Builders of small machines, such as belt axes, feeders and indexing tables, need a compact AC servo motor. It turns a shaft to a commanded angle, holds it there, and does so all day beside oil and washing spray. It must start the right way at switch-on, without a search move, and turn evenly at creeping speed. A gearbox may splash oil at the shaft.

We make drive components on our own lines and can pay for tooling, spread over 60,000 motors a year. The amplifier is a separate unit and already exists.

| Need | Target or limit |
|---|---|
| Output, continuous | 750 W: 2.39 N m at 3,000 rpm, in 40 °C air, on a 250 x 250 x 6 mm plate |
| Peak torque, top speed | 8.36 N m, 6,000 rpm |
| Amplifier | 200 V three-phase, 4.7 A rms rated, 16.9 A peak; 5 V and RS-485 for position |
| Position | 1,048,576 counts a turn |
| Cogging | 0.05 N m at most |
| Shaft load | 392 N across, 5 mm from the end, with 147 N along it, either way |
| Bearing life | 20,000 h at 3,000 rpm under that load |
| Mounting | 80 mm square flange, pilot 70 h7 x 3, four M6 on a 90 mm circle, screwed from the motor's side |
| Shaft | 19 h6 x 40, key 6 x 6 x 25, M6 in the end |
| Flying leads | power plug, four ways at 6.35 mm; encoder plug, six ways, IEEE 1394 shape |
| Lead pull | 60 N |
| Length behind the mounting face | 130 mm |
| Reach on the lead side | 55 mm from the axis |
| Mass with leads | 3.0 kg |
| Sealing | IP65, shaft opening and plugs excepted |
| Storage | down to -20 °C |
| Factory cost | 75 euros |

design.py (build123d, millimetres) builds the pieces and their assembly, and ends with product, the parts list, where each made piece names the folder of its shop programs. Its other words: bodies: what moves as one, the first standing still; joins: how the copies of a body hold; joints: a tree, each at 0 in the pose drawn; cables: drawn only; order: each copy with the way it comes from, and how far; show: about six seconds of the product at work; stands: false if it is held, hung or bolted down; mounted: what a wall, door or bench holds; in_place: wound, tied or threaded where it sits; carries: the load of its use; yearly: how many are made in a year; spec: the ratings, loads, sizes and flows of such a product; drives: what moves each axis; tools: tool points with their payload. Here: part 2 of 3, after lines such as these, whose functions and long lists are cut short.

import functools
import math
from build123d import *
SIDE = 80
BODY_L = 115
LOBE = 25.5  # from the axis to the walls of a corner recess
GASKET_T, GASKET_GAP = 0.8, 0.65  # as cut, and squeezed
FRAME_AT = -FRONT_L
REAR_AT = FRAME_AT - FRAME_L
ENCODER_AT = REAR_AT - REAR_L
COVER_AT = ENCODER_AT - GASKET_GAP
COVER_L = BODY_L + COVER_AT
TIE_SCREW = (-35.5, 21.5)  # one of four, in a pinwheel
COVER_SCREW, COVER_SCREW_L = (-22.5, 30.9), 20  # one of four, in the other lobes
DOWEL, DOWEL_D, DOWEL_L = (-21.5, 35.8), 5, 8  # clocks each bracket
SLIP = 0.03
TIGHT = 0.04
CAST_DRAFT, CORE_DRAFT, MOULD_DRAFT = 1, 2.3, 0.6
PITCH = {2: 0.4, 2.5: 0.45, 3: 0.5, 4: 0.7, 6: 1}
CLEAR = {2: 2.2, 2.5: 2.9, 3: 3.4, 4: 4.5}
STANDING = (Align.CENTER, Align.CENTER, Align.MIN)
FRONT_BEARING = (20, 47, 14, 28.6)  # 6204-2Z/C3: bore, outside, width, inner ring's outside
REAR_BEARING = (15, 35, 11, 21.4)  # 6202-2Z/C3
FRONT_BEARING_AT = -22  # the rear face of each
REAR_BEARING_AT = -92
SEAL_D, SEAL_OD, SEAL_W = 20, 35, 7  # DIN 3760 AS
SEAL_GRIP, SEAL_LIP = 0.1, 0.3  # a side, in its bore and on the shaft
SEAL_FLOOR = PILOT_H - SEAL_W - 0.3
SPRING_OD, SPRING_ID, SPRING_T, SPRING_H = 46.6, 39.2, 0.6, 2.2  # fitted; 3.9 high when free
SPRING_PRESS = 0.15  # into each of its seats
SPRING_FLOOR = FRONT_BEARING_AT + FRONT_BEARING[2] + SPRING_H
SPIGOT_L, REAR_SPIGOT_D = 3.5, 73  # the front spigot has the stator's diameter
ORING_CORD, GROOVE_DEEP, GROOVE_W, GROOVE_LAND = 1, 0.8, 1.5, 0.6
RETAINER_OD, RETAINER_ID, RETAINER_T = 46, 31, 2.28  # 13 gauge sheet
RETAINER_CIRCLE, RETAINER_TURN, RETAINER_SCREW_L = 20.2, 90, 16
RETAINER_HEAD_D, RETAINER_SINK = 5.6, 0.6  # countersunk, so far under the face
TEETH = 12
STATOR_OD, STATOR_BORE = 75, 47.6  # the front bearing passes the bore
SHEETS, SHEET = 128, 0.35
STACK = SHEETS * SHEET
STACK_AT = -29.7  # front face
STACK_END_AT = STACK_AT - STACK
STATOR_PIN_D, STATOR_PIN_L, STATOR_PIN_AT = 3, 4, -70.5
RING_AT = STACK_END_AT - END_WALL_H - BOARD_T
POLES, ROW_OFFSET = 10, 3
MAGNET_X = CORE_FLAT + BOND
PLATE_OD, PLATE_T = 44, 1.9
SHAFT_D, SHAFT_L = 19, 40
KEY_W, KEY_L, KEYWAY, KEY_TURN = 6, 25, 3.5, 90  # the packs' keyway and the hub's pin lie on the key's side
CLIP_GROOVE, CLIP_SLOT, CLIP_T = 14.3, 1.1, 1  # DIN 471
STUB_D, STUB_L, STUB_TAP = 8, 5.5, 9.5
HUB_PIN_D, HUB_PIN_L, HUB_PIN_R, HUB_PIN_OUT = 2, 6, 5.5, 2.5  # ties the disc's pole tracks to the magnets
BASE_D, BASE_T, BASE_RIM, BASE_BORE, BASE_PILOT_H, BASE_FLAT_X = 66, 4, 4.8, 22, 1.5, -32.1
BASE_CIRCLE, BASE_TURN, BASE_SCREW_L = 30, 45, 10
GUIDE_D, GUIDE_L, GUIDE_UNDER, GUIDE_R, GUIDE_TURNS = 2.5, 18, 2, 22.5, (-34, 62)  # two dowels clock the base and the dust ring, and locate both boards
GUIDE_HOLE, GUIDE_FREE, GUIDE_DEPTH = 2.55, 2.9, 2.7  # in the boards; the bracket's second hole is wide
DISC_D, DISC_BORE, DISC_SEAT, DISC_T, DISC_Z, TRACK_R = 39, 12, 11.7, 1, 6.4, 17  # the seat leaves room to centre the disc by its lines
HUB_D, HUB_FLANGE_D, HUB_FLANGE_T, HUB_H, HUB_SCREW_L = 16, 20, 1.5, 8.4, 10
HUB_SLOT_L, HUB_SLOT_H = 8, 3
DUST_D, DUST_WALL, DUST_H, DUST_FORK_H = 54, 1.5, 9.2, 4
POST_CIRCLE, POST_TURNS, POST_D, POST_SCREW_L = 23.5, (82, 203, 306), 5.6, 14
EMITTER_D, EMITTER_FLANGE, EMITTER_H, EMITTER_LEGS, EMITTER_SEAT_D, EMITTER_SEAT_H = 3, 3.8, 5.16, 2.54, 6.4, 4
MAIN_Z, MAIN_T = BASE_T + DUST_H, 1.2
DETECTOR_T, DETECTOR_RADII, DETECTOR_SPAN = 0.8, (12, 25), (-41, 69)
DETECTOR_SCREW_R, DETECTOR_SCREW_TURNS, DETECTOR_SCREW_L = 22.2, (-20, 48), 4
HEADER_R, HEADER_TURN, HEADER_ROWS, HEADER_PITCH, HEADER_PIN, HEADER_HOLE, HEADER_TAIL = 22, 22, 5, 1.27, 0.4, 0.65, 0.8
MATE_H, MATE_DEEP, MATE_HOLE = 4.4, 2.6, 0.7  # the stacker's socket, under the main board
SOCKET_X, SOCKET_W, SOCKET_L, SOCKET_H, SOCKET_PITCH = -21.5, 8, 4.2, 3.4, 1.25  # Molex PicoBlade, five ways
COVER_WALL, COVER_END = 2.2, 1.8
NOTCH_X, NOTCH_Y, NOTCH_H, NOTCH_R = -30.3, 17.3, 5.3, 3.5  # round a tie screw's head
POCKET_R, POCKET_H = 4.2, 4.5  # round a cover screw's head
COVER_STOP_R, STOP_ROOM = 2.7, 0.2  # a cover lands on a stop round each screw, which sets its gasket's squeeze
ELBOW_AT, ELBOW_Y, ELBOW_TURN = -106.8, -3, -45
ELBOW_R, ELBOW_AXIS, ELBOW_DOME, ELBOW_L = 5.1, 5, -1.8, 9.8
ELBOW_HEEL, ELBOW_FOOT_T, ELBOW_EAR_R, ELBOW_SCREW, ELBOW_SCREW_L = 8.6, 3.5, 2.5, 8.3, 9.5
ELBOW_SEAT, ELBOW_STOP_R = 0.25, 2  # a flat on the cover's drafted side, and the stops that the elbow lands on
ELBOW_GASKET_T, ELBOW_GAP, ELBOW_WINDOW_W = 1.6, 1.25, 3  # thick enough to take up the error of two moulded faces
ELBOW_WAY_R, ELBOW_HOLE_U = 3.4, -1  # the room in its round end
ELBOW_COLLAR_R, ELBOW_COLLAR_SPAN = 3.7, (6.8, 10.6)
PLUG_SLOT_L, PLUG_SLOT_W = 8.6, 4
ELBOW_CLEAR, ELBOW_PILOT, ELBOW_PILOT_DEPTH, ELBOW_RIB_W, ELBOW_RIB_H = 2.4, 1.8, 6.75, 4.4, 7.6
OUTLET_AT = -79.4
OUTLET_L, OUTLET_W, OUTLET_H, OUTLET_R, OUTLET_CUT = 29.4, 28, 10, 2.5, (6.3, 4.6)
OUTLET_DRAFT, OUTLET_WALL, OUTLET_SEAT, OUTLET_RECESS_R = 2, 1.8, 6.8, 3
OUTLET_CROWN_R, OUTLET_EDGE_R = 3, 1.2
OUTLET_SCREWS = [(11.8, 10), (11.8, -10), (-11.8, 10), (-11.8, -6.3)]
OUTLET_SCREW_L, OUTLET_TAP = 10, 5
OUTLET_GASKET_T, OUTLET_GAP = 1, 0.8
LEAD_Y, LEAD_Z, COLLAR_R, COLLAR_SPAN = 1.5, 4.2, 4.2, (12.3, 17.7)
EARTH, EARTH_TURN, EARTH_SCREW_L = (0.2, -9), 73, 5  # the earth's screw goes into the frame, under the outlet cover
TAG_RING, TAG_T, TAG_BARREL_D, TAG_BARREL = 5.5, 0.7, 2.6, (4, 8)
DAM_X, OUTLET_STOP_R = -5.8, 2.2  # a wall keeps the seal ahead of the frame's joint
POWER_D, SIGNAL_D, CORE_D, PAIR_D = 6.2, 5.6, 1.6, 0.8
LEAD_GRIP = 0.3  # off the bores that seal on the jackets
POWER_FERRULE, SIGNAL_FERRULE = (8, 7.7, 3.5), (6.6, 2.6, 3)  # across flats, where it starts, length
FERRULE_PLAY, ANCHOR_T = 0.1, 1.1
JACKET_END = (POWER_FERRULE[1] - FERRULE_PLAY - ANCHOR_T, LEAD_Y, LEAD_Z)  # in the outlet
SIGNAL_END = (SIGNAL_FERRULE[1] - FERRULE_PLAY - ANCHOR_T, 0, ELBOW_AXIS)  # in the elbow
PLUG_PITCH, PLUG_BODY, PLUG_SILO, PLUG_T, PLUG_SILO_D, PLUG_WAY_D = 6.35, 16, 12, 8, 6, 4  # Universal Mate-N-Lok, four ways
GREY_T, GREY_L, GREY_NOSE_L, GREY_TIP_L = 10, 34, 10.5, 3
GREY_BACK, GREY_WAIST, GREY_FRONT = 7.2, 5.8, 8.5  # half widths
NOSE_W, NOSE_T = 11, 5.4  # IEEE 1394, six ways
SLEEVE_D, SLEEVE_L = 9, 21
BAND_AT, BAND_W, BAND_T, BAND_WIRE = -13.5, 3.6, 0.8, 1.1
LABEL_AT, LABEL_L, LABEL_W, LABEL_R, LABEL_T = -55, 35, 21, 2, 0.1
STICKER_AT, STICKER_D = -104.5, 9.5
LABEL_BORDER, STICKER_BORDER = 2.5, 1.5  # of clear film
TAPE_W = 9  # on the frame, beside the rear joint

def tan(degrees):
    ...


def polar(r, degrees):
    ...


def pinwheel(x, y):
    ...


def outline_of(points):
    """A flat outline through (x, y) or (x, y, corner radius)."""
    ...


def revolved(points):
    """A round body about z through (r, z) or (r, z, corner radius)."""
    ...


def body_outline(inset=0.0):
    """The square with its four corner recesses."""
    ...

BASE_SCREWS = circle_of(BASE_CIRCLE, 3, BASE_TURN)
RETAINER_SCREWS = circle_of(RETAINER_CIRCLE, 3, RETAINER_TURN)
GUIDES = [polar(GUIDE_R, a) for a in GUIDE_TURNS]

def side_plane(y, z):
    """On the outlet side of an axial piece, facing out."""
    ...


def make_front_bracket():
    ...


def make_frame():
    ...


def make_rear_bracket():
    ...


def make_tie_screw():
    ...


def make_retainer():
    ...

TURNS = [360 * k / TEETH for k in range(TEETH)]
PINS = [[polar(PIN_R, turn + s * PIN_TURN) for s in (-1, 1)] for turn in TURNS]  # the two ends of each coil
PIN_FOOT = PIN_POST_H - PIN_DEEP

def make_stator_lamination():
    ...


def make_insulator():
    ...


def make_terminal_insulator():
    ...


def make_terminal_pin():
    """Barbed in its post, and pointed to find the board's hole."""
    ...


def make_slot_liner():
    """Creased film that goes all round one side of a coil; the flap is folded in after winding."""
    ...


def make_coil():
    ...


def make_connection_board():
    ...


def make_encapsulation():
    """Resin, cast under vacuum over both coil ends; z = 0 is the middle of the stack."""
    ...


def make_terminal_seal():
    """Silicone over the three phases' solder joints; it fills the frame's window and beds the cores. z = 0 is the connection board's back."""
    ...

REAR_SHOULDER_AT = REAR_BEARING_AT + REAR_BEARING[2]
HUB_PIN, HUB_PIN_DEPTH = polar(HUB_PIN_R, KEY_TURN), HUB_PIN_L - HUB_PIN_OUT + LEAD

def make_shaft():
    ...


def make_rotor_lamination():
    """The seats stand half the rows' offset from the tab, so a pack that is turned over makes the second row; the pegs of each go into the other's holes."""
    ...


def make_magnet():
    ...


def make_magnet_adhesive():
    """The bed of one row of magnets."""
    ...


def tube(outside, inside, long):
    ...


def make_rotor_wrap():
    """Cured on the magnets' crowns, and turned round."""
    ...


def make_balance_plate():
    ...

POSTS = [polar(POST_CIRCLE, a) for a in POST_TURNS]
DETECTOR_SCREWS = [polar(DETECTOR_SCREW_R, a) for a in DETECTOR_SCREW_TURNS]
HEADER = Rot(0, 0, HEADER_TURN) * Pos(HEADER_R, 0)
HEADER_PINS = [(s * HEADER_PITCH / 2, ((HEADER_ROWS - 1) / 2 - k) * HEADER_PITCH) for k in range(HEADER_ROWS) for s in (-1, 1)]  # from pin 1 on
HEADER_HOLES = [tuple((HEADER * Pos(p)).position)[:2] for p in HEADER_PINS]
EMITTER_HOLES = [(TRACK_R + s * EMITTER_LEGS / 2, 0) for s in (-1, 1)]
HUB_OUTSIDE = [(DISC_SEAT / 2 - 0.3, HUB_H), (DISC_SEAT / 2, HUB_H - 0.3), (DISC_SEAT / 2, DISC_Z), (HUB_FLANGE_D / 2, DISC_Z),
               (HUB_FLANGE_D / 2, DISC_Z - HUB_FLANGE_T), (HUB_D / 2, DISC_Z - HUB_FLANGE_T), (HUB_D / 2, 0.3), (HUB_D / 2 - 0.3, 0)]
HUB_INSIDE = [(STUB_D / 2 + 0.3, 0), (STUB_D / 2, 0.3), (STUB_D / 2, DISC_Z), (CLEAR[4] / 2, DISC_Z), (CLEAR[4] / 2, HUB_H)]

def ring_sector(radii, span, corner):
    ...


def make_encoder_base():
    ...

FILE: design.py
def make_encoder_hub():
    with BuildPart() as hub:
        add(revolved([*HUB_OUTSIDE, *HUB_INSIDE]))
        with BuildSketch():  # for the shaft's pin
            with Locations(((HUB_D + STUB_D) / 4, 0)):
                SlotOverall(HUB_SLOT_L, HUB_PIN_D + SLIP)
        extrude(amount=HUB_SLOT_H, mode=Mode.SUBTRACT)
    return hub.part


def make_encoder_disc():
    with BuildPart() as disc:
        add(revolved([(DISC_BORE / 2 + 0.2, 0), (DISC_D / 2, 0), (DISC_D / 2, DISC_T), (DISC_BORE / 2, DISC_T), (DISC_BORE / 2, 0.2)]))
    return disc.part


def make_dust_ring():
    r, lean, top = DUST_D / 2, DUST_H * tan(MOULD_DRAFT), Plane.XY.offset(DUST_H)
    with BuildPart() as ring:
        add(revolved([(r - DUST_WALL, DUST_H), (r + lean, DUST_H), (r, 0), (r - DUST_WALL + lean, 0)]))
        with BuildSketch(top):  # posts of the main board
            with Locations(*POSTS):
                Circle(POST_D / 2)
        extrude(amount=-DUST_H, taper=MOULD_DRAFT)
        with BuildSketch(top):  # the emitter's seat, on an arm over the disc
            with Locations((TRACK_R, 0)):
                Circle(EMITTER_SEAT_D / 2)
        extrude(amount=-EMITTER_SEAT_H, taper=MOULD_DRAFT)
        with BuildSketch(top):
            with Locations((TRACK_R, 0)):
                Rectangle(r - DUST_WALL / 2 - TRACK_R, EMITTER_SEAT_D - 1, align=(Align.MIN, Align.CENTER))
        extrude(amount=-2, taper=MOULD_DRAFT)
        with BuildSketch(top):  # a fork on one dowel
            with Locations(Rot(0, 0, GUIDE_TURNS[1]) * Pos(GUIDE_R - GUIDE_D / 2, 0)):
                with GridLocations(1, GUIDE_D + 0.1 + DUST_WALL, 1, 2):
                    Rectangle(r - DUST_WALL / 2 - GUIDE_R + GUIDE_D / 2, DUST_WALL, align=(Align.MIN, Align.CENTER))
        extrude(amount=-DUST_FORK_H, taper=MOULD_DRAFT)
        with Locations((TRACK_R, 0, DUST_H)):
            CounterBoreHole(EMITTER_D / 2 + 0.15, EMITTER_FLANGE / 2 + 0.2, 1.2)
        with BuildSketch(top):
            with Locations(*POSTS):
                Circle(CLEAR[2.5] / 2 - 0.1)
        extrude(amount=-DUST_H, taper=-MOULD_DRAFT, mode=Mode.SUBTRACT)
    return ring.part


def detector_outline():
    return ring_sector(DETECTOR_RADII, DETECTOR_SPAN, 1)


def make_detector_board():
    with BuildPart() as board:
        extrude(detector_outline(), DETECTOR_T)
        for spots, d in ((DETECTOR_SCREWS, CLEAR[2]), (HEADER_HOLES, HEADER_HOLE), (GUIDES, GUIDE_HOLE)):
            with Locations(*spots):
                Hole(d / 2)
    return board.part


def make_main_board():
    with BuildPart() as board:
        Cylinder(DUST_D / 2, MAIN_T, align=STANDING)
        for spots, d in ((POSTS, 2.7), (HEADER_HOLES, MATE_HOLE), (EMITTER_HOLES, 0.9), (GUIDES, GUIDE_HOLE)):
            with Locations(*spots):
                Hole(d / 2)
    return board.part


def make_emitter():
    r = EMITTER_D / 2
    with BuildPart() as lamp:
        add(revolved([(0, 0), (EMITTER_FLANGE / 2, 0), (EMITTER_FLANGE / 2, 1), (r, 1), (r, EMITTER_H, r - 0.05), (0, EMITTER_H)]))
        with GridLocations(EMITTER_LEGS, 1, 2, 1):
            Box(0.5, 0.5, MAIN_T + 1, align=(Align.CENTER, Align.CENTER, Align.MAX))
    return lamp.part


def make_board_stacker():
    mouth = DUST_H - DETECTOR_T - MATE_H
    with BuildPart() as stacker:
        with Locations((0, 0, 0.5), (0, 0, mouth - 0.8)):
            Box(3.4, HEADER_ROWS * HEADER_PITCH, 1)
        with BuildSketch(Plane.XY.offset(-DETECTOR_T - HEADER_TAIL)):
            with Locations(*HEADER_PINS):
                Rectangle(HEADER_PIN, HEADER_PIN)
        extrude(amount=DETECTOR_T + HEADER_TAIL + mouth + MATE_DEEP)
    return stacker.part


def make_stacker_socket():
    """Hangs under the main board; each way has a funnel."""
    with BuildPart() as socket:
        Box(3, HEADER_ROWS * HEADER_PITCH + 0.4, MATE_H, align=(Align.CENTER, Align.CENTER, Align.MAX))
        with Locations(*HEADER_PINS):
            Box(HEADER_PIN, HEADER_PIN / 2, MAIN_T + HEADER_TAIL, align=STANDING)
        for wide, deep, taper in ((HEADER_PIN, MATE_DEEP + 0.6, 0), (1, 0.3, 45)):
            with BuildSketch(Plane.XY.offset(-MATE_H)):
                with Locations(*HEADER_PINS):
                    Rectangle(wide, wide)
            extrude(amount=deep, taper=taper, mode=Mode.SUBTRACT)
    return socket.part


def board_plug_tongue(grip=0.0):
    """Keyed and held by its two ribs; the socket's mouth is at x = 0."""
    with BuildPart() as tongue:
        with BuildSketch(Plane.YZ):
            with Locations((0, SOCKET_H / 2)):
                Rectangle(SOCKET_W - 2, SOCKET_H - 1)
            with Locations((0, SOCKET_H / 2 - 0.5)):
                Rectangle(SOCKET_W - 1.2 + grip, 0.6)
        extrude(amount=SOCKET_L - 1)
    return tongue.part


def make_board_socket():
    with BuildPart() as socket:
        Box(SOCKET_L, SOCKET_W, SOCKET_H, align=(Align.MIN, Align.CENTER, Align.MIN))
        with Locations((0.4, 0)):  # solder tabs
            Box(2.8, SOCKET_W + 3.4, 0.25, align=(Align.MIN, Align.CENTER, Align.MIN))
        add(board_plug_tongue(), mode=Mode.SUBTRACT)
    return socket.part


def make_board_plug():
    with BuildPart() as plug:
        with Locations((0, 0, SOCKET_H / 2)):
            Box(2, SOCKET_W, SOCKET_H - 0.2, align=(Align.MAX, Align.CENTER, Align.CENTER))
        add(board_plug_tongue(2 * TIGHT))
    return plug.part


# ---------------------------------------------------------------- Covers


def on_elbow(u, v):
    """Station and height of a point of the elbow's foot."""
    (ux, uy), (vx, vy) = polar(u, ELBOW_TURN), polar(v, ELBOW_TURN + 90)
    return ELBOW_AT + ux + vx, ELBOW_Y + uy + vy


ELBOW_SCREWS = [on_elbow(0, v) for v in (ELBOW_SCREW, -ELBOW_SCREW)]
ELBOW_HOLE = on_elbow(ELBOW_HOLE_U, 0)
QUARTERS = [Rot(0, 0, 90 * k) for k in range(4)]


def notch_outline(grow=0.0, x=-SIDE, y=SIDE / 2):
    """The corner of a lobe that a tie screw's head takes."""
    return outline_of([(x, NOTCH_Y - grow), (NOTCH_X + grow, NOTCH_Y - grow, NOTCH_R + grow), (NOTCH_X + grow, y), (x, y)])


def pocket_outline(r, long=12):
    """Round a cover screw, and open to the corner recess."""
    with BuildSketch() as pocket:
        with Locations((COVER_SCREW[0] - long / 2, COVER_SCREW[1])):
            SlotCenterToCenter(long, 2 * r)
    return pocket.face()


def cover_outside():
    with BuildPart() as outside:
        extrude(body_outline(), -COVER_L, taper=MOULD_DRAFT)
        fillet(outside.faces().sort_by(Axis.Z)[0].edges(), 0.6)
        for turn in QUARTERS:
            extrude(turn * Pos(0, 0, POCKET_H - COVER_L) * pocket_outline(POCKET_R), -POCKET_H - 1, taper=-MOULD_DRAFT, mode=Mode.SUBTRACT)
        with Locations(*pinwheel(*COVER_SCREW)):
            Cylinder(COVER_STOP_R, GASKET_GAP, align=STANDING)
    return outside.part


def cover_room():
    """All that the cover is hollowed by from its seam."""
    deep, wall = COVER_L - COVER_END, 1.8
    with BuildPart() as room:
        extrude(body_outline(COVER_WALL), -deep, taper=MOULD_DRAFT)
        for turn in QUARTERS:
            extrude(turn * notch_outline(wall, y=LOBE + 1), -deep, taper=-MOULD_DRAFT, mode=Mode.SUBTRACT)  # wall round the tie screw
            extrude(turn * pocket_outline(POCKET_R, 6), -deep, taper=-MOULD_DRAFT, mode=Mode.SUBTRACT)  # boss of the cover screw
            extrude(turn * Pos(0, 0, POCKET_H + COVER_WALL - COVER_L) * pocket_outline(POCKET_R + wall, 8), -POCKET_H - 1, taper=-MOULD_DRAFT, mode=Mode.SUBTRACT)
        for at, y in ELBOW_SCREWS:  # ribs that take the elbow's screws
            with BuildSketch(Plane.XY.offset(at - COVER_AT + ELBOW_RIB_W / 2)):
                with Locations((-SIDE / 2, y)):
                    RectangleRounded(2 * ELBOW_RIB_H, ELBOW_RIB_W, 1)
            extrude(amount=-COVER_L, taper=-MOULD_DRAFT, mode=Mode.SUBTRACT)
        for turn in QUARTERS:
            extrude(turn * notch_outline(-0.2, COVER_WALL - SIDE / 2, LOBE - COVER_WALL), -deep, taper=MOULD_DRAFT)  # hollow lobe
            extrude(turn * notch_outline(0, -SIDE / 2 - 1, LOBE + 1), -NOTCH_H, taper=MOULD_DRAFT)
        with BuildSketch(Plane.XY.offset(GASKET_GAP)):
            with Locations(*pinwheel(*COVER_SCREW)):
                Circle(CLEAR[3] / 2 + 0.15)
        extrude(amount=POCKET_H - COVER_L - GASKET_GAP, taper=MOULD_DRAFT)
    return room.part


def elbow_outline(grow=0.0):
    """A square foot with a screw in two corners, and the other two cut off."""
    corner, heel = ELBOW_SCREW + (ELBOW_EAR_R + grow) * math.sqrt(2), ELBOW_HEEL + grow
    side = [(0, corner, ELBOW_EAR_R + grow), (-heel, corner - heel, 1.5), (-heel, heel - corner, 1.5)]
    return outline_of([*side, *[(-u, -v, r) for u, v, r in side]])


def elbow_footprint(grow=0.0, end=ELBOW_L):
    """The foot, and the end of the hood that stands past it."""
    with BuildSketch() as footprint:
        add(elbow_outline(grow))
        RectangleRounded(end + grow, 2 * (ELBOW_R + 0.2 + grow), 0.8, align=(Align.MIN, Align.CENTER))
    return footprint.face()


def cover_side_holes(proud=0.0):
    """The elbow's flat seat, a slot that the board's plug passes, and the pilots of the elbow's screws."""
    grow = 0.03 + proud * tan(MOULD_DRAFT)
    with BuildPart() as holes:
        with BuildSketch(side_plane(ELBOW_Y, ELBOW_AT - COVER_AT).offset(-ELBOW_SEAT)):
            add(elbow_footprint(0.1, ELBOW_COLLAR_SPAN[1]), rotation=ELBOW_TURN)
        extrude(amount=ELBOW_SEAT + proud + 0.1)
        with BuildSketch(side_plane(ELBOW_HOLE[1], ELBOW_HOLE[0] - COVER_AT).offset(proud)):
            RectangleRounded(PLUG_SLOT_L + 2 * grow, PLUG_SLOT_W + 2 * grow, 0.8)
        extrude(amount=-COVER_WALL - 0.6 - proud, taper=MOULD_DRAFT)
        for at, y in ELBOW_SCREWS:
            with BuildSketch(side_plane(y, at - COVER_AT).offset(proud)):
                Circle(ELBOW_PILOT / 2 + grow)
            extrude(amount=-ELBOW_PILOT_DEPTH - proud, taper=MOULD_DRAFT)
    return holes.part


def make_encoder_cover():
    with BuildPart() as cover:
        add(cover_outside())
        add(cover_room(), mode=Mode.SUBTRACT)
        add(cover_side_holes(), mode=Mode.SUBTRACT)
    return cover.part


def make_cover_gasket():
    with BuildPart() as gasket:
        with BuildSketch():
            add(body_outline())
            Circle(BASE_D / 2, mode=Mode.SUBTRACT)
            for turn in QUARTERS:
                add([turn * notch_outline(y=LOBE + 1), turn * pocket_outline(COVER_STOP_R + STOP_ROOM, 6)], mode=Mode.SUBTRACT)
        extrude(amount=GASKET_T)
    return gasket.part


def collar(r, start, end, lead):
    """The rubber round a lead, and its notch in a cover; lead is the place of the jacket's end."""
    _, y, z = lead
    with BuildPart() as arch:
        extrude(Plane.YZ.offset(start) * outline_of([(y - r - 0.2, 0), (y + r + 0.2, 0), (y + r - 0.1, z + r, r - 0.3), (y - r + 0.1, z + r, r - 0.3)]), end - start)
    return arch.part


def collar_bore(d, span, lead, long=0.0):
    """Stretched over the lead's jacket."""
    with BuildPart() as bore:
        with BuildSketch(Plane((span[0], *lead[1:]), z_dir=(1, 0, 0))):
            Circle((d - LEAD_GRIP) / 2)
        extrude(amount=span[1] - span[0] + long)
    return bore.part


def ferrule_pocket(ferrule, lead, turn):
    """Fits the ferrule's upper half, and is open toward the seat; turn is the angle of the hexagon's first corner."""
    (across, start, long), (_, y, z) = ferrule, lead
    roof = [polar((across + FERRULE_PLAY) / math.sqrt(3), a) for a in range(turn, 181 - turn, 60)]
    foot = roof[0][0] + (z + roof[0][1]) * tan(MOULD_DRAFT)
    with BuildPart() as pocket:
        with BuildSketch():
            with Locations((start + long / 2, y)):
                Rectangle(long + 2 * FERRULE_PLAY, 2 * across)
        extrude(amount=z + across, taper=MOULD_DRAFT)
        extrude(Plane.YZ * Pos(y, z) * outline_of([(foot, -z), *roof, (-foot, -z)]), start + 2 * long, mode=Mode.INTERSECT)
    return pocket.part


def hood(r, dome, end):
    """Stands on z = 0 over the lead's axis; it is domed at one end and flat at the other."""
    foot = r + ELBOW_AXIS * tan(2)
    half = [(0, 0), (foot, 0), (r, ELBOW_AXIS + r, r - 0.3), (0, ELBOW_AXIS + r)]
    with BuildPart() as body:
        with Locations((dome, 0)):
            add(revolved(half))
            Box(20, 20, 30, align=(Align.MIN, Align.CENTER, Align.CENTER), mode=Mode.SUBTRACT)
        extrude(Plane.YZ.offset(dome) * outline_of([*half[1:3], (-r, *half[2][1:]), (-foot, 0)]), end - dome)
        with BuildSketch():
            with Locations((end, 0)):
                Rectangle(5, 4 * r, align=(Align.MIN, Align.CENTER))
        extrude(amount=ELBOW_AXIS + r + 1, taper=-MOULD_DRAFT, mode=Mode.SUBTRACT)
    return body.part


def elbow_outside():
    with BuildPart() as outside:
        add(hood(ELBOW_R, ELBOW_DOME, ELBOW_L))
        fillet([e for e in outside.faces().sort_by(Axis.X)[-1].edges() if e.center().Z > 0.1], 0.8)
        extrude(elbow_outline(), ELBOW_FOOT_T, taper=CAST_DRAFT)
        split(bisect_by=Plane.XY.offset(ELBOW_GAP))
        with GridLocations(1, 2 * ELBOW_SCREW, 1, 2):
            Cylinder(ELBOW_STOP_R, ELBOW_GAP, align=STANDING)
    return outside.part


def elbow_room():
    """Room for the cores' turn into the cover, the ferrule's pocket, the collar's notch and the screw holes."""
    with BuildPart() as room:
        add(hood(ELBOW_WAY_R, ELBOW_HOLE_U, SIGNAL_END[0]))
        add(collar(SIGNAL_D / 2, 0, ELBOW_COLLAR_SPAN[0], SIGNAL_END))
        add(ferrule_pocket(SIGNAL_FERRULE, SIGNAL_END, 30))
        add(collar(ELBOW_COLLAR_R - 0.15, *ELBOW_COLLAR_SPAN, SIGNAL_END))
        with BuildSketch():
            with GridLocations(1, 2 * ELBOW_SCREW, 1, 2):
                Circle(ELBOW_CLEAR / 2)
        extrude(amount=ELBOW_FOOT_T, taper=MOULD_DRAFT)
    return room.part


def make_elbow():
    with BuildPart() as elbow:
        add(elbow_outside())
        add(elbow_room(), mode=Mode.SUBTRACT)
    return elbow.part


def make_elbow_gasket():
    with BuildPart() as gasket:
        with BuildSketch():
            add(elbow_footprint())
            Rectangle(4 * ELBOW_L, 2 * ELBOW_SCREW, mode=Mode.INTERSECT)
            with Locations((ELBOW_HOLE_U, 0)):  # open to the cover's slot, and under the ferrule
                Circle(ELBOW_WAY_R + 0.2, mode=Mode.SUBTRACT)
            RectangleRounded(sum(SIGNAL_FERRULE[1:]) + FERRULE_PLAY, ELBOW_WINDOW_W, 0.5, align=(Align.MIN, Align.CENTER), mode=Mode.SUBTRACT)
            with GridLocations(1, 2 * ELBOW_SCREW, 1, 2):
                Circle(ELBOW_STOP_R + STOP_ROOM, mode=Mode.SUBTRACT)
        extrude(amount=ELBOW_GASKET_T)
        add(collar(ELBOW_COLLAR_R, *ELBOW_COLLAR_SPAN, SIGNAL_END))
        fillet([e for e in gasket.faces().sort_by(Axis.X)[-1].edges() if e.center().Z > 0.1], 0.5)
        add(collar_bore(SIGNAL_D, ELBOW_COLLAR_SPAN, SIGNAL_END), mode=Mode.SUBTRACT)
    return gasket.part


def outlet_outline(inset=0.0):
    """One corner is cut off for the encoder lead."""
    x, y, r = OUTLET_L / 2 - inset, OUTLET_W / 2 - inset, max(OUTLET_R - inset, 0.8)
    return outline_of([(x, y, r), (-x, y, r), (-x, OUTLET_CUT[1] - y - 0.5 * inset, r), (OUTLET_CUT[0] - x - 0.6 * inset, -y, r), (x, -y, r)])


def outlet_outside():
    with BuildPart() as outside:
        extrude(Plane.XY.offset(OUTLET_GAP) * outlet_outline(), OUTLET_H, taper=OUTLET_DRAFT)
        for plane, half, r in ((Plane.YZ, OUTLET_W / 2, OUTLET_CROWN_R), (Plane.XZ, OUTLET_L / 2, OUTLET_EDGE_R)):  # rounded top edges
            high = OUTLET_H + (0.05 if plane == Plane.XZ else 0)
            extrude(plane * outline_of([(half + 0.1, 0), (half - 0.1, high, r), (0.1 - half, high, r), (-half - 0.1, 0)]), OUTLET_L, both=True, mode=Mode.INTERSECT)
        for x, y in OUTLET_SCREWS:  # a recess for each screw's head, open to the corner
            sx, sy, r = math.copysign(1, x), math.copysign(1, y), OUTLET_RECESS_R
            corner = [(x - sx * r, y - sy * r, r), (x + sx * 10, y - sy * r), (x + sx * 10, y + sy * 10), (x - sx * r, y + sy * 10)]
            extrude(Plane.XY.offset(OUTLET_SEAT) * outline_of(corner), OUTLET_H, taper=-1, mode=Mode.SUBTRACT)
        with Locations(*OUTLET_SCREWS):
            Cylinder(OUTLET_STOP_R, OUTLET_GAP, align=STANDING)
    return outside.part


def outlet_room():
    """Room for the cores and the earth's screw, the ferrule's pocket, the collar's notch and the screw holes."""
    with BuildPart() as room:
        extrude(Plane.XY.offset(OUTLET_GAP) * outlet_outline(OUTLET_WALL), OUTLET_H - OUTLET_GAP - OUTLET_WALL, taper=OUTLET_DRAFT)
        fillet(room.faces().sort_by(Axis.Z)[-1].edges(), 0.4)
        for x, y in OUTLET_SCREWS:
            sx, sy, r = math.copysign(1, x), math.copysign(1, y), OUTLET_RECESS_R + 1.4
            corner = [(x - sx * r, y - sy * r, r), (x + sx * 10, y - sy * r), (x + sx * 10, y + sy * 10), (x - sx * r, y + sy * 10)]
            extrude(outline_of(corner), OUTLET_H, taper=-1, mode=Mode.SUBTRACT)
        for x, thick in ((DAM_X - OUTLET_WALL + 0.1, OUTLET_WALL - 0.2), (JACKET_END[0], OUTLET_L / 2)):  # dam, and the walls round the ferrule
            with BuildSketch():
                with Locations((x, 0)):
                    Rectangle(thick, OUTLET_W, align=(Align.MIN, Align.CENTER))
            extrude(amount=OUTLET_H, taper=-MOULD_DRAFT, mode=Mode.SUBTRACT)
        add(collar(POWER_D / 2, JACKET_END[0] - 1, COLLAR_SPAN[0], JACKET_END))
        add(ferrule_pocket(POWER_FERRULE, JACKET_END, 0))
        add(collar(COLLAR_R - 0.15, *COLLAR_SPAN, JACKET_END))
        with BuildSketch():
            with Locations(*OUTLET_SCREWS):
                Circle(CLEAR[2.5] / 2)
        extrude(amount=OUTLET_SEAT, taper=1)
    return room.part


def make_outlet_cover():
    with BuildPart() as cover:
        add(outlet_outside())
        add(outlet_room(), mode=Mode.SUBTRACT)
    return cover.part


def make_outlet_gasket():
    with BuildPart() as gasket:
        with BuildSketch():
            add(outlet_outline(-0.4))
            across, start, long = POWER_FERRULE  # open over the window, the earth's screw and under the ferrule
            x, y, half, end = JACKET_END[0], OUTLET_W / 2 - OUTLET_WALL - 0.2, across / 2, start + long + FERRULE_PLAY
            add(outline_of([(DAM_X + 0.3, y, 2), (DAM_X + 0.3, -y, 2), (x, -y, 2), (x, LEAD_Y - half, 1), (end, LEAD_Y - half, 0.5),
                            (end, LEAD_Y + half, 0.5), (x, LEAD_Y + half, 1), (x, y, 2)]), mode=Mode.SUBTRACT)
            with Locations(*OUTLET_SCREWS):
                Circle(OUTLET_STOP_R + STOP_ROOM, mode=Mode.SUBTRACT)
        extrude(amount=OUTLET_GASKET_T)
        add(collar(COLLAR_R, *COLLAR_SPAN, JACKET_END))
        fillet([e for e in gasket.faces().sort_by(Axis.X)[-1].edges() if e.center().Z > 0.1], 0.7)
        add(collar_bore(POWER_D, COLLAR_SPAN, JACKET_END), mode=Mode.SUBTRACT)
    return gasket.part


def make_ferrule(lead, across, start, long):
    with BuildPart() as ferrule:
        with BuildSketch(Plane.YZ.offset(start)):
            hexagon = RegularPolygon(across / 2, 6, major_radius=False)
            fillet(hexagon.vertices(), 0.5)
            Circle(lead / 2, mode=Mode.SUBTRACT)
        extrude(amount=long)
    return ferrule.part


def film(long, wide, r):
    with BuildPart() as sheet:
        with BuildSketch():
            RectangleRounded(long, wide, r)
        extrude(amount=LABEL_T)
    return sheet.part


def make_rating_label():
    return film(LABEL_L, LABEL_W, LABEL_R)


def make_label_film():
    return film(LABEL_L + 2 * LABEL_BORDER, LABEL_W + 2 * LABEL_BORDER, LABEL_R)


def make_sticker():
    with BuildPart() as sticker:
        Cylinder(STICKER_D / 2, LABEL_T, align=STANDING)
    return sticker.part


def make_sticker_film():
    return film(STICKER_D + 2 * STICKER_BORDER, STICKER_D + 2 * STICKER_BORDER, LABEL_R / 2)


def make_seam_tape():
    """Round the frame, from one edge of the outlet's gasket to the other."""
    with BuildPart() as tape:
        with BuildSketch():
            add(body_outline(-LABEL_T))
            add(body_outline(), mode=Mode.SUBTRACT)
            with Locations((-SIDE / 2, 0)):
                Rectangle(2, OUTLET_W + 1, mode=Mode.SUBTRACT)
        extrude(amount=TAPE_W)
    return tape.part


# ---------------------------------------------------------------- Plugs: x runs from the cable's entry to the tip

PLUG_WAYS = [(k - 1.5) * PLUG_PITCH for k in range(4)]  # U, V, W, earth
CONTACT_X = 4


def make_power_plug():
    wide = 4 * PLUG_PITCH + 2
    with BuildPart() as plug:
        with BuildSketch(Plane.YZ):
            RectangleRounded(wide, PLUG_T, 1)
        extrude(amount=PLUG_BODY)
        with BuildSketch(Plane.YZ.offset(PLUG_BODY)):
            with Locations(*[(y, 0) for y in PLUG_WAYS]):
                Circle(PLUG_SILO_D / 2)
            with Locations((PLUG_WAYS[0] - 1.5, 0), (PLUG_WAYS[-1] + 1.5, 0)):  # flats that key it
                RectangleRounded(PLUG_SILO_D / 2 + 0.2, PLUG_SILO_D - 0.4, 0.5)
        extrude(amount=PLUG_SILO)
        y = wide / 2
        for s in (1, -1):  # side latches
            latch = [(4.5, y + 0.8), (4.5, y + 3.8), (23.5, y + 3.8), (25, y + 2.6), (22, y), (21.5, y + 0.8), (14, y + 0.8), (14, y - 1), (11.5, y - 1), (11.5, y + 0.8)]
            extrude(outline_of([(x, s * v) for x, v in latch]), 2.5, both=True)
        with Locations((3, 0, PLUG_T / 2), (3, 0, -PLUG_T / 2)):  # grips
            Box(1.6, wide / 2, 1.6)
        with BuildSketch(Plane.YZ):
            with Locations(*[(y, 0) for y in PLUG_WAYS]):
                Circle(PLUG_WAY_D / 2)
        extrude(amount=PLUG_BODY + PLUG_SILO, mode=Mode.SUBTRACT)
    return plug.part


def make_power_contact():
    r = PLUG_WAY_D / 2
    return revolved([(0, 0), (1.4, 0), (1.4, 7), (r, 7), (r, 10), (1.05, 10), (1.05, 21, 1), (0, 21)])


def nose_outline(inset=0.0):
    w, t = NOSE_W / 2 - inset, NOSE_T / 2 - inset
    return Plane.YZ * outline_of([(w, t, 0.4), (1.6 - w, t), (-w, t - 1.6), (-w, 1.6 - t), (1.6 - w, -t), (w, -t, 0.4)])


def make_encoder_plug():
    back, waist, front = GREY_BACK, GREY_WAIST, GREY_FRONT
    side = [(0, back, 0.8), (7, back), (7, waist), (15, waist), (20, front), (GREY_L - 2, front), (GREY_L - 2, front - 1), (GREY_L, front - 1)]
    with BuildPart() as plug:
        extrude(outline_of([*side, *[(p[0], -p[1], *p[2:]) for p in side[::-1]]]), GREY_T / 2, both=True)
        chamfer(plug.edges().group_by(Axis.Z)[0] + plug.edges().group_by(Axis.Z)[-1], 0.4)
        for s in (1, -1):
            extrude(outline_of([(7.8, s * 5), (7.8, s * back), (15, s * back), (18.5, s * (back + 0.4)), (18.5, s * 5)]), GREY_T / 2 - 1, both=True)  # release button
            with Locations(*[(9 + 1.5 * k, s * back, 0) for k in range(5)]):
                Box(0.7, 0.6, GREY_T - 3)
            with Locations((GREY_L - 2, s * (NOSE_W / 2 + 0.9), 0)):  # guard of the latch
                Box(8.5, 1.6, NOSE_T, align=(Align.MIN, Align.CENTER, Align.CENTER))
            with Locations((26, 0, s * GREY_T / 2)):  # panel
                Box(8, 12, 0.6, mode=Mode.SUBTRACT)
            with Locations((3.5, s * back, 0), (27, s * front, 0)):  # where the two halves catch
                Box(0.5, 0.8, GREY_T - 3, mode=Mode.SUBTRACT)
                Box(6, 0.8, 0.3, mode=Mode.SUBTRACT)
        with BuildSketch(Plane.YZ):
            Circle(SIGNAL_D / 2)
        extrude(amount=GREY_L / 2, mode=Mode.SUBTRACT)
        extrude(Pos(GREY_L / 2, 0) * nose_outline(), GREY_L, mode=Mode.SUBTRACT)
    return plug.part


def make_encoder_plug_shell():
    with BuildPart() as shell:
        extrude(Pos(GREY_L / 2, 0) * nose_outline(), GREY_L / 2 + GREY_NOSE_L)
        for s in (1, -1):
            with Locations((GREY_L + 0.2, 2.7 - NOSE_W / 2, s * NOSE_T / 2)):  # stop tab
                Box(4, 1.4, 0.7, align=(Align.MIN, Align.CENTER, Align.CENTER))
            with Locations((GREY_L + GREY_NOSE_L, s * NOSE_W / 2, 0)):  # slot of the latch
                Box(GREY_NOSE_L - 6.5, 1, 1.2, align=(Align.MAX, Align.CENTER, Align.CENTER), mode=Mode.SUBTRACT)
        with Locations((GREY_L + GREY_NOSE_L / 3, 0)):  # dimples
            Hole(0.4)
        extrude(Pos(GREY_L / 2, 0) * nose_outline(0.4), GREY_L, mode=Mode.SUBTRACT)
    return shell.part


def make_encoder_plug_insert():
    with BuildPart() as insert:
        extrude(Pos(GREY_L / 2, 0) * nose_outline(0.4), GREY_L / 2 + GREY_NOSE_L)
        extrude(Pos(GREY_L + GREY_NOSE_L, 0) * nose_outline(), GREY_TIP_L)
        with Locations((GREY_L + GREY_NOSE_L + GREY_TIP_L, 0.4, 0)):
            Box(14, 7, 1.8, mode=Mode.SUBTRACT)
        with Locations(*[(GREY_L + GREY_NOSE_L, s * NOSE_W / 2, 0) for s in (1, -1)]):  # the latches' tips lie here
            Box(GREY_TIP_L - 1, 0.8, 1.6, align=(Align.MIN, Align.CENTER, Align.CENTER), mode=Mode.SUBTRACT)
    return insert.part

def make_shrink_sleeve():
    r = POWER_D / 2
    return revolved([(r, 0), (r + 0.5, 0), (SLEEVE_D / 2, 4, 4), (SLEEVE_D / 2, SLEEVE_L - 3, 3), (r + 0.6, SLEEVE_L), (r, SLEEVE_L)])


POWER_TIED, SIGNAL_TIED = (-SIDE / 2 - 4.2, 5.6), (-SIDE / 2 - 3, -9.8)  # where the leads pass under the tie
BAND_SINK = 0.2  # the bracket's draft, where the tie lies


def make_twist_tie():
    """Round the front bracket and both leads, with its twist and two tails; it has a wire in each edge."""
    def loop(grow):
        far, near = SIDE / 2 - BAND_SINK + grow, LOBE - BAND_SINK + 0.45 * grow
        corners = [(*p[k], 0.8 + grow) for k in range(4) for p in (pinwheel(far, near), pinwheel(near, far))]
        (px, py), (sx, sy) = POWER_TIED, SIGNAL_TIED
        leads = [(-far, py + 11 + 0.3 * grow, 1.5 - grow), (px - POWER_D / 2 - 0.3 - grow, py + 2.5 + 0.4 * grow, 3 + grow), (sx - SIGNAL_D / 2 - 0.3 - grow, sy - 1 - 0.2 * grow, 3 + grow)]
        return outline_of([*corners[:4], *leads, *corners[4:]])

    x, y, twist = POWER_TIED[0] - POWER_D / 2 - BAND_T, POWER_TIED[1] + 1.5, 9
    with BuildPart() as tie:
        extrude(loop(BAND_T / 2), BAND_W / 2, both=True)
        for s in (1, -1):
            extrude(Plane.XY.offset(s * BAND_W / 2) * loop(BAND_T), -s * BAND_WIRE)
        with Locations(Plane((x, y, 0), z_dir=(0, 1, 0))):
            add(revolved([(0, 0), *[(1.7 if k % 2 else 1.1, k * twist / 8) for k in range(9)], (0, twist)]))
        for turn, long in ((186, 12), (36, 18)):
            for wide, count, thick in ((BAND_W, 1, BAND_T / 2), (BAND_WIRE, 2, BAND_T)):
                with BuildSketch(Plane((x + BAND_T / 2, y + twist - 1, 0), x_dir=(0, 0, 1), z_dir=(-1, 0, 0)).rotated((-turn, 0, 0))):
                    with GridLocations(1, BAND_W - BAND_WIRE, 1, count):
                        Rectangle(long, wide, align=(Align.MIN, Align.CENTER))
                extrude(amount=thick)
        extrude(loop(0), BAND_W, both=True, mode=Mode.SUBTRACT)
    return tie.part


# ---------------------------------------------------------------- Standard parts


def socket_screw(m, long, head_d, head_h, key, crown):
    with BuildPart() as screw:
        add(revolved([(0, -long), (0.38 * m, -long), (m / 2, 0.12 * m - long), (m / 2, 0), (head_d / 2, 0), (head_d / 2, head_h - crown), (head_d / 2 - crown, head_h), (0, head_h)]))
        with BuildSketch(Plane.XY.offset(head_h)):
            RegularPolygon(key / 2, 6, major_radius=False)
        extrude(amount=-0.55 * head_h, mode=Mode.SUBTRACT)
    return screw.part


def countersunk_screw(m, long, head_d, key):
    with BuildPart() as screw:
        add(revolved([(0, -long), (0.38 * m, -long), (m / 2, 0.12 * m - long), (m / 2, (m - head_d) / 2), (head_d / 2, 0), (0, 0)]))
        with BuildSketch():
            RegularPolygon(key / 2, 6, major_radius=False)
        extrude(amount=-0.4 * m, mode=Mode.SUBTRACT)
    return screw.part


def pan_screw(m, long, tapping=False):
    head_d, head_h = {2: (4, 1.6), 2.2: (4.2, 1.8), 2.5: (5, 2.1), 3: (5.6, 2.4)}[m]
    tip = [(0.1 * m, -long), (m / 2, 0.8 * m - long)] if tapping else [(0.38 * m, -long), (m / 2, 0.12 * m - long)]
    with BuildPart() as screw:
        add(revolved([(0, -long), *tip, (m / 2, 0), (head_d / 2, 0), (head_d / 2, head_h, 0.55 * head_h), (0, head_h)]))
        with BuildSketch(Plane.XY.offset(head_h)):
            Rectangle(m, 0.22 * m)
            Rectangle(0.22 * m, m)
        extrude(amount=-0.55 * head_h, mode=Mode.SUBTRACT)
    return screw.part


def ball_track(bore, outside, wide, play=0.0):
    with BuildPart() as track:
        with Locations((0, 0, wide / 2)):
            Torus((bore + outside) / 4, 0.145 * (outside - bore) + play)
    return track.part


def inner_ring(bore, outside, wide, shoulder):
    r, c = bore / 2, 0.5
    with BuildPart() as ring:
        add(revolved([(r + c, 0), (shoulder / 2, 0), (shoulder / 2, wide), (r + c, wide), (r, wide - c), (r, c)]))
        add(ball_track(bore, outside, wide, 0.01), mode=Mode.SUBTRACT)
    return ring.part


def outer_ring(bore, outside, wide, shoulder):
    """With its balls and shields."""
    r, c, shield, race = outside / 2, 0.5, shoulder / 2 + 0.05, (outside - shoulder + bore) / 2
    with BuildPart() as ring:
        add(revolved([(shield, 0.3), (race, 0.3), (race, 0), (r - c, 0), (r, c), (r, wide - c), (r - c, wide), (race, wide), (race, wide - 0.3), (shield, wide - 0.3)]))
        add(ball_track(bore, outside, wide))
    return ring.part


def make_oil_seal():
    """Its sprung lip faces the driven machine."""
    r, h, w = SEAL_D / 2 - SEAL_LIP, (SEAL_OD - SEAL_D) / 2 + SEAL_LIP + SEAL_GRIP, SEAL_W
    ring = [(0.93, 0), (1, 0.1), (1, 0.9), (0.93, 1), (0.76, 1), (0.72, 0.95), (0.72, 0.28)]
    lip = [(0.3, 0.28), (0.25, 0.42), (0.3, 0.56), (0.3, 0.76), (0.36, 0.8), (0.36, 0.88), (0.3, 0.95), (0.23, 0.95), (0, 0.72), (0.205, 0.28), (0.21, 0.18), (0, 0.1), (0, 0.04), (0.22, 0.02), (0.22, 0)]
    with BuildPart() as seal:
        with BuildSketch(Plane.XZ):
            add(outline_of([*[(r + a * h, b * w) for a, b in ring], *[(r + a * w, b * w) for a, b in lip]]))
            with Locations((r + 0.34 * w, 0.66 * w)):
                Circle(0.07 * w)  # garter spring
        revolve(axis=Axis.Z)
    return seal.part


def make_wave_spring():
    wave = (SPRING_H - SPRING_T) / 2 + SPRING_PRESS
    rim = lambda r: Edge.make_spline([(*polar(r, a), wave + wave * math.cos(math.radians(3 * a))) for a in range(0, 360, 10)], periodic=True)
    with BuildPart() as spring:
        extrude(Face.make_surface_from_curves(rim(SPRING_ID / 2), rim(SPRING_OD / 2)), amount=SPRING_T, dir=(0, 0, 1))
    return spring.part


def make_circlip():
    inner, lug, back, gap, wide, hole = CLIP_GROOVE / 2, 3.6, 2.2, 3.3, 3.4, 1.7
    across = (gap + wide) / 2
    with BuildPart() as ring:
        with BuildSketch():
            with Locations((0, 0.2 * back)):
                Circle(inner + 0.8 * back)
            with Locations((-across, -0.6 * inner), (across, -0.6 * inner)):
                Rectangle(wide, inner + lug, align=(Align.CENTER, Align.MAX))
            Circle(inner + lug, mode=Mode.INTERSECT)
            Circle(inner, mode=Mode.SUBTRACT)
            Rectangle(gap, inner + 2 * lug, align=(Align.CENTER, Align.MAX), mode=Mode.SUBTRACT)
            with Locations(*[(s * across, -math.sqrt((inner + lug - hole) ** 2 - across**2)) for s in (1, -1)]):
                Circle(hole / 2, mode=Mode.SUBTRACT)
        extrude(amount=CLIP_T)
    return ring.part


def make_key():
    """Its square end is at x = 0."""
    with BuildPart() as key:
        with BuildSketch():
            SlotOverall(2 * KEY_L, KEY_W)
            split(bisect_by=Plane.YZ, keep=Keep.BOTTOM)
        extrude(amount=KEY_W)
        chamfer(key.faces().sort_by(Axis.Z)[0].edges() + key.faces().sort_by(Axis.Z)[-1].edges(), 0.3)
    return key.part


def make_o_ring(spigot):
    with BuildPart() as ring:
        Torus((spigot - ORING_CORD) / 2, ORING_CORD / 2)
    return ring.part


WASHER_T = 1


def make_spring_washer():
    with BuildPart() as washer:
        add(tube(5.6, 3.1, WASHER_T))
        with Locations(Location((2.8, 0, WASHER_T / 2), (30, 0, 0))):
            Box(3, 0.22, 4, mode=Mode.SUBTRACT)
    return washer.part


def make_dowel(d, long):
    r, c = d / 2, min(d / 10, 0.3)
    return revolved([(0, 0), (r - c, 0), (r, c), (r, long - c), (r - c, long), (0, long)])


def make_earth_tag():
    """A ring terminal, with its barrel crimped on the earth core."""
    start, end = TAG_BARREL
    with BuildPart() as tag:
        with BuildSketch():
            Circle(TAG_RING / 2)
            Rectangle(start + 1, TAG_BARREL_D - 0.4, align=(Align.MIN, Align.CENTER))
            Circle(1.6, mode=Mode.SUBTRACT)
        extrude(amount=TAG_T)
        for d, mode in ((TAG_BARREL_D, Mode.ADD), (CORE_D, Mode.SUBTRACT)):
            with BuildSketch(Plane((start, 0, TAG_BARREL_D / 2 + 0.05), z_dir=(1, 0, 0))):
                Circle(d / 2)
            extrude(amount=end - start, mode=mode)
    return tag.part


# ---------------------------------------------------------------- Places

HEIGHT = SIDE / 2 + BAND_T - BAND_SINK
TOP = HEIGHT + SIDE / 2
MOTOR = Plane((0, 0, HEIGHT), x_dir=(0, 1, 0), z_dir=(1, 0, 0)).location
FLIP = Rot(180, 0, 0)
ENCODER = MOTOR * Pos(0, 0, ENCODER_AT) * FLIP
OUTLET = Plane((OUTLET_AT, -SIDE / 2, HEIGHT), x_dir=(1, 0, 0), z_dir=(0, -1, 0)).location
ELBOW = Plane((ELBOW_AT, ELBOW_SEAT - SIDE / 2, HEIGHT + ELBOW_Y), x_dir=(1, 0, 0), z_dir=(0, -1, 0)).location * Rot(0, 0, ELBOW_TURN)
SOCKET = ENCODER * Pos(SOCKET_X - SOCKET_L / 2, -ELBOW_HOLE[1], MAIN_Z + MAIN_T)
EARTH_TAG = OUTLET * Pos(*EARTH) * Rot(0, 0, EARTH_TURN)
POWER_PLUG = Pos(-123.5, 46, HEIGHT + 30) * Rot(0, 158, 0) * Rot(90, 0, 0)
ENCODER_PLUG = Pos(-97.5, 28.5, HEIGHT + 47.4) * Rot(0, 176, 0) * Rot(-125, 0, 0)
SLEEVE = Pos(-68.5, 47, HEIGHT + 39) * Rot(0, -94, 0)
STICKER = Pos(STICKER_AT, 0, TOP + (STICKER_AT - COVER_AT) * tan(MOULD_DRAFT)) * Rot(0, -MOULD_DRAFT, 0)
STACK_MIDDLE = STACK_AT - STACK / 2
PACK = SHEETS // 2  # sheets in each of the rotor's two packs


def at(station, turn=0.0, x=0.0, y=0.0):
    return MOTOR * Pos(x, y, station) * Rot(0, 0, turn)


def row_turn(station):
    return KEY_TURN + (ROW_OFFSET / 2 if station >= STACK_MIDDLE else -ROW_OFFSET / 2)


if __name__ == "__main__":
    tooth_sheet, rotor_sheet, liner, coil = make_stator_lamination(), make_rotor_lamination(), make_slot_liner(), make_coil()
    insulator, terminal_insulator, terminal_pin = make_insulator(), make_terminal_insulator(), make_terminal_pin()
    magnet, adhesive, plate = make_magnet(), make_magnet_adhesive(), make_balance_plate()
    dowel, guide, washer, contact = make_dowel(DOWEL_D, DOWEL_L), make_dowel(GUIDE_D, GUIDE_L), make_spring_washer(), make_power_contact()
    tie_screw, cover_screw, base_screw = make_tie_screw(), pan_screw(3, COVER_SCREW_L), pan_screw(3, BASE_SCREW_L)
    retainer_screw, board_screw, outlet_screw = countersunk_screw(2.5, RETAINER_SCREW_L, RETAINER_HEAD_D, 1.5), pan_screw(2.5, POST_SCREW_L), pan_screw(2.5, OUTLET_SCREW_L)
    detector_screw, elbow_screw = pan_screw(2, DETECTOR_SCREW_L), pan_screw(2.2, ELBOW_SCREW_L, tapping=True)
    sheets = [STACK_END_AT + SHEET * i for i in range(SHEETS)]
    packs = [*[at(z, KEY_TURN) for z in sheets[:PACK]], *[at(z + SHEET, KEY_TURN) * FLIP for z in sheets[PACK:]]]
    rows = [STACK_MIDDLE + s * STACK / 4 for s in (1, -1)]
    groove = GROOVE_LAND + GROOVE_W / 2
    assembly = Compound(children=[
        at(0) * make_front_bracket(),  # Front bracket-1
        at(FRAME_AT) * make_frame(),  # Frame-1
        at(REAR_AT) * make_rear_bracket(),  # Rear bracket-1
        at(FRAME_AT - groove) * make_o_ring(STATOR_OD),  # O-ring-1
        at(REAR_AT + groove) * make_o_ring(REAR_SPIGOT_D),  # Rear O-ring-1
        *[at(z - DOWEL_L / 2, 0, *DOWEL) * dowel for z in (FRAME_AT, REAR_AT)],  # Dowel
        OUTLET * Pos(STATOR_PIN_AT - OUTLET_AT, 0, -STATOR_PIN_L) * make_dowel(STATOR_PIN_D, STATOR_PIN_L),  # Stator pin-1
        *[place * washer for place in (*[at(ENCODER_AT, 0, *p) * FLIP for p in pinwheel(*TIE_SCREW)], EARTH_TAG * Pos(0, 0, TAG_T))],  # Spring washer
        *[at(ENCODER_AT - WASHER_T, 0, *p) * FLIP * tie_screw for p in pinwheel(*TIE_SCREW)],  # Tie screw
        EARTH_TAG * make_earth_tag(),  # Earth tag-1
        EARTH_TAG * Pos(0, 0, TAG_T + WASHER_T) * pan_screw(3, EARTH_SCREW_L),  # Earth screw-1
        *[at(z, turn) * tooth_sheet for turn in TURNS for z in sheets],  # Stator lamination
        *[at(STACK_AT, turn) * insulator for turn in TURNS],  # Insulator
        *[at(STACK_END_AT, turn) * FLIP * terminal_insulator for turn in TURNS],  # Terminal insulator
        *[at(STACK_END_AT - PIN_FOOT, 0, *p) * FLIP * terminal_pin for pair in PINS for p in pair],  # Terminal pin
        *[place * liner for turn in TURNS for place in (at(STACK_MIDDLE, turn), at(STACK_MIDDLE, turn) * FLIP)],  # Slot liner
        *[at(STACK_MIDDLE, turn) * coil for turn in TURNS],  # Coil
        at(RING_AT) * make_connection_board(),  # Connection board-1
        at(STACK_MIDDLE) * make_encapsulation(),  # Encapsulation-1
        at(RING_AT) * make_terminal_seal(),  # Terminal seal-1
        at(0) * make_shaft(),  # Shaft-1
        Pos(SHAFT_L, 0, HEIGHT + SHAFT_D / 2 - KEYWAY) * make_key(),  # Key-1
        at(ENCODER_AT - HUB_PIN_OUT, 0, *HUB_PIN) * make_dowel(HUB_PIN_D, HUB_PIN_L),  # Hub pin-1
        *[place * rotor_sheet for place in packs],  # Rotor lamination
        *[at(z, row_turn(z)) * adhesive for z in rows],  # Magnet adhesive
        *[at(z, row_turn(z) + 360 * k / POLES) * Pos(MAGNET_X, 0) * magnet for z in rows for k in range(POLES)],  # Magnet
        at(STACK_MIDDLE, KEY_TURN) * make_rotor_wrap(),  # Rotor wrap-1
        *[at(z) * plate for z in (STACK_AT, STACK_END_AT - PLATE_T)],  # Balance plate
        at(FRONT_BEARING_AT) * inner_ring(*FRONT_BEARING),  # Front bearing inner ring-1
        at(FRONT_BEARING_AT) * outer_ring(*FRONT_BEARING),  # Front bearing outer ring-1
        at(REAR_BEARING_AT) * inner_ring(*REAR_BEARING),  # Rear bearing inner ring-1
        at(REAR_BEARING_AT) * outer_ring(*REAR_BEARING),  # Rear bearing outer ring-1
        at(REAR_BEARING_AT - CLIP_T) * make_circlip(),  # Circlip-1
        at(SPRING_FLOOR - SPRING_H - SPRING_PRESS) * make_wave_spring(),  # Wave spring-1
        at(REAR_SHOULDER_AT + RETAINER_T) * Rot(0, 180, 0) * make_retainer(),  # Retainer-1
        *[at(ENCODER_AT + RETAINER_SINK, 0, *p) * FLIP * retainer_screw for p in RETAINER_SCREWS],  # Retainer screw
        at(SEAL_FLOOR) * make_oil_seal(),  # Oil seal-1
        ENCODER * make_encoder_base(),  # Encoder base-1
        *[ENCODER * Pos(*p, -GUIDE_UNDER) * guide for p in GUIDES],  # Encoder dowel
        *[ENCODER * Pos(*p, BASE_RIM) * base_screw for p in BASE_SCREWS],  # Base screw
        ENCODER * Pos(0, 0, BASE_T) * make_detector_board(),  # Detector board-1
        *[ENCODER * Pos(*p, BASE_T + DETECTOR_T) * detector_screw for p in DETECTOR_SCREWS],  # Detector screw
        ENCODER * Pos(0, 0, BASE_T + DETECTOR_T) * HEADER * make_board_stacker(),  # Board stacker-1
        ENCODER * Pos(0, 0, MAIN_Z) * HEADER * make_stacker_socket(),  # Stacker socket-1
        ENCODER * Rot(0, 0, -KEY_TURN) * make_encoder_hub(),  # Encoder hub-1
        ENCODER * Pos(0, 0, DISC_Z) * make_encoder_disc(),  # Encoder disc-1
        ENCODER * Pos(0, 0, HUB_H) * socket_screw(4, HUB_SCREW_L, 7.6, 2.2, 2.5, 1.7),  # Hub screw-1
        ENCODER * Pos(0, 0, BASE_T) * make_dust_ring(),  # Dust ring-1
        ENCODER * Pos(TRACK_R, 0, MAIN_Z) * FLIP * make_emitter(),  # Emitter-1
        ENCODER * Pos(0, 0, MAIN_Z) * make_main_board(),  # Main board-1
        *[ENCODER * Pos(*p, MAIN_Z + MAIN_T) * board_screw for p in POSTS],  # Board screw
        SOCKET * make_board_socket(),  # Board socket-1
        SOCKET * make_board_plug(),  # Board plug-1
        at(ENCODER_AT - (GASKET_GAP + GASKET_T) / 2) * make_cover_gasket(),  # Cover gasket-1
        at(COVER_AT) * make_encoder_cover(),  # Encoder cover-1
        *[at(POCKET_H - BODY_L, 0, *p) * FLIP * cover_screw for p in pinwheel(*COVER_SCREW)],  # Cover screw
        ELBOW * make_elbow_gasket(),  # Elbow gasket-1
        ELBOW * make_elbow(),  # Elbow-1
        *[ELBOW * Pos(0, v, ELBOW_FOOT_T) * elbow_screw for v in (ELBOW_SCREW, -ELBOW_SCREW)],  # Elbow screw
        ELBOW * Pos(0, *SIGNAL_END[1:]) * Rot(30, 0, 0) * make_ferrule(SIGNAL_D, *SIGNAL_FERRULE),  # Encoder ferrule-1
        OUTLET * Pos(0, *JACKET_END[1:]) * make_ferrule(POWER_D, *POWER_FERRULE),  # Power ferrule-1
        OUTLET * make_outlet_gasket(),  # Outlet gasket-1
        OUTLET * make_outlet_cover(),  # Outlet cover-1
        *[OUTLET * Pos(*p, OUTLET_SEAT) * outlet_screw for p in OUTLET_SCREWS],  # Outlet screw
        SLEEVE * make_shrink_sleeve(),  # Shrink sleeve-1
        POWER_PLUG * make_power_plug(),  # Power plug-1
        *[POWER_PLUG * Pos(CONTACT_X, y) * Rot(0, 90, 0) * contact for y in PLUG_WAYS],  # Power contact
        ENCODER_PLUG * make_encoder_plug(),  # Encoder plug-1
        ENCODER_PLUG * make_encoder_plug_shell(),  # Encoder plug shell-1
        ENCODER_PLUG * make_encoder_plug_insert(),  # Encoder plug insert-1
        at(BAND_AT) * make_twist_tie(),  # Twist tie-1
        at(REAR_AT) * make_seam_tape(),  # Seam tape-1
        Pos(LABEL_AT, 0, TOP) * make_label_film(),  # Label film-1
        Pos(LABEL_AT, 0, TOP + LABEL_T) * make_rating_label(),  # Rating label-1
        STICKER * make_sticker_film(),  # Sticker film-1
        STICKER * Pos(0, 0, LABEL_T) * make_sticker(),  # Sticker-1
    ])


# ---------------------------------------------------------------- Product


def names(piece, count, first=1):
    return [f"{piece}-{k}" for k in range(first, first + count)]


def spot(place, point, way):
    """A cable's point and direction, given in a piece's coordinates."""
    p = (place * Pos(*point)).position
    return ["stator", [round(v, 2) for v in p], [round(v, 3) for v in ((place * Pos(*point) * Pos(*way)).position - p).normalized()]]


def free_run(first, points, last):
    """A lead's loop through the air."""
    points = [(x, y, HEIGHT + z) for x, y, z in points]
    run = [first[1], *points, last[1]]
    ways = [((Vector(b) - Vector(a)).normalized() + (Vector(c) - Vector(b)).normalized()).normalized() for a, b, c in zip(run, run[1:], run[2:])]
    return [first, *[["stator", list(p), [round(v, 3) for v in w]] for p, w in zip(points, ways)], last]


def thread(m, start, end, male=False):
    return {"male": male, "d": m, "pitch": PITCH[m], "from": list(start), "to": list(end)}


def put(copies, way, travel):
    return {"put": [copies] if isinstance(copies, str) else copies, "from": [round(v, 4) for v in way], "travel": travel}


def radial(turn):
    return (0, *polar(1, turn))


FRONT, REAR, OUT, UP = (1, 0, 0), (-1, 0, 0), (0, -1, 0), (0, 0, 1)
STACKS = [names("Stator lamination", SHEETS, k * SHEETS + 1) for k in range(TEETH)]
CORE = names("Rotor lamination", SHEETS)
MAGNETS = names("Magnet", 2 * POLES)
BEDS = names("Magnet adhesive", 2)
PACKS = [CORE[PACK:], CORE[:PACK]]  # front and rear
ROWS = [[*MAGNETS[:POLES], *PACKS[0]], [*MAGNETS[POLES:], *PACKS[1]]]  # what each bed bonds
COILS = names("Coil", TEETH)
INSULATORS = list(zip(names("Insulator", TEETH), names("Terminal insulator", TEETH)))
ENDS = [names("Terminal pin", 2, 2 * k + 1) for k in range(TEETH)]
LINERS = [names("Slot liner", 2, 2 * k + 1) for k in range(TEETH)]
CONTACTS = names("Power contact", 4)
LOCKED = [(["Hub screw-1"], "Shaft-1"), (names("Retainer screw", 3), "Retainer-1"), (names("Outlet screw", 2), "Frame-1"),
          ([*names("Base screw", 3), *names("Cover screw", 4), *names("Outlet screw", 2, 3)], "Rear bracket-1"), ([*names("Detector screw", 2), *names("Board screw", 3)], "Encoder base-1")]
CLEAR_ON_BLACK = "#303036 plastic"
MOTOR_BEARING = "2Z/C3: two shields, radial clearance C3, greased for life"
GREY_PLUG = ["Encoder plug-1", "Encoder plug shell-1", "Encoder plug insert-1"]

# The leads' loops: station, across, and height above the axis
POWER_LOOP = [(-42, -44.2, 2.5), (BAND_AT, *POWER_TIED), (10, -43.5, 12.6), (24, -35.5, 20), (34, -17, 29), (34, 0, 35), (27, 16, 39), (15, 30, 42.5), (0, 41, 44.7), (-19, 46, 45), (-45, 47, 42)]
SIGNAL_LOOP = [(-74, -43.6, -20), (-45, -43, -18.8), (BAND_AT, *SIGNAL_TIED), (10, -40.5, 1), (23, -25, 13.5), (26, -7, 27.5), (19, 7, 36.5), (-6, 24, 45), (-40, 29, 49), (-72, 29, 48.8)]
CORE_X = RING_AT - CORE_D / 2  # the power cores lie on the connection board's back
CORE_BEND, EARTH_LOOP, EARTH_BEND = 5, (-0.1, 6.4), 4.8  # the earth core goes once round under the outlet cover, so that it is the last to be strained
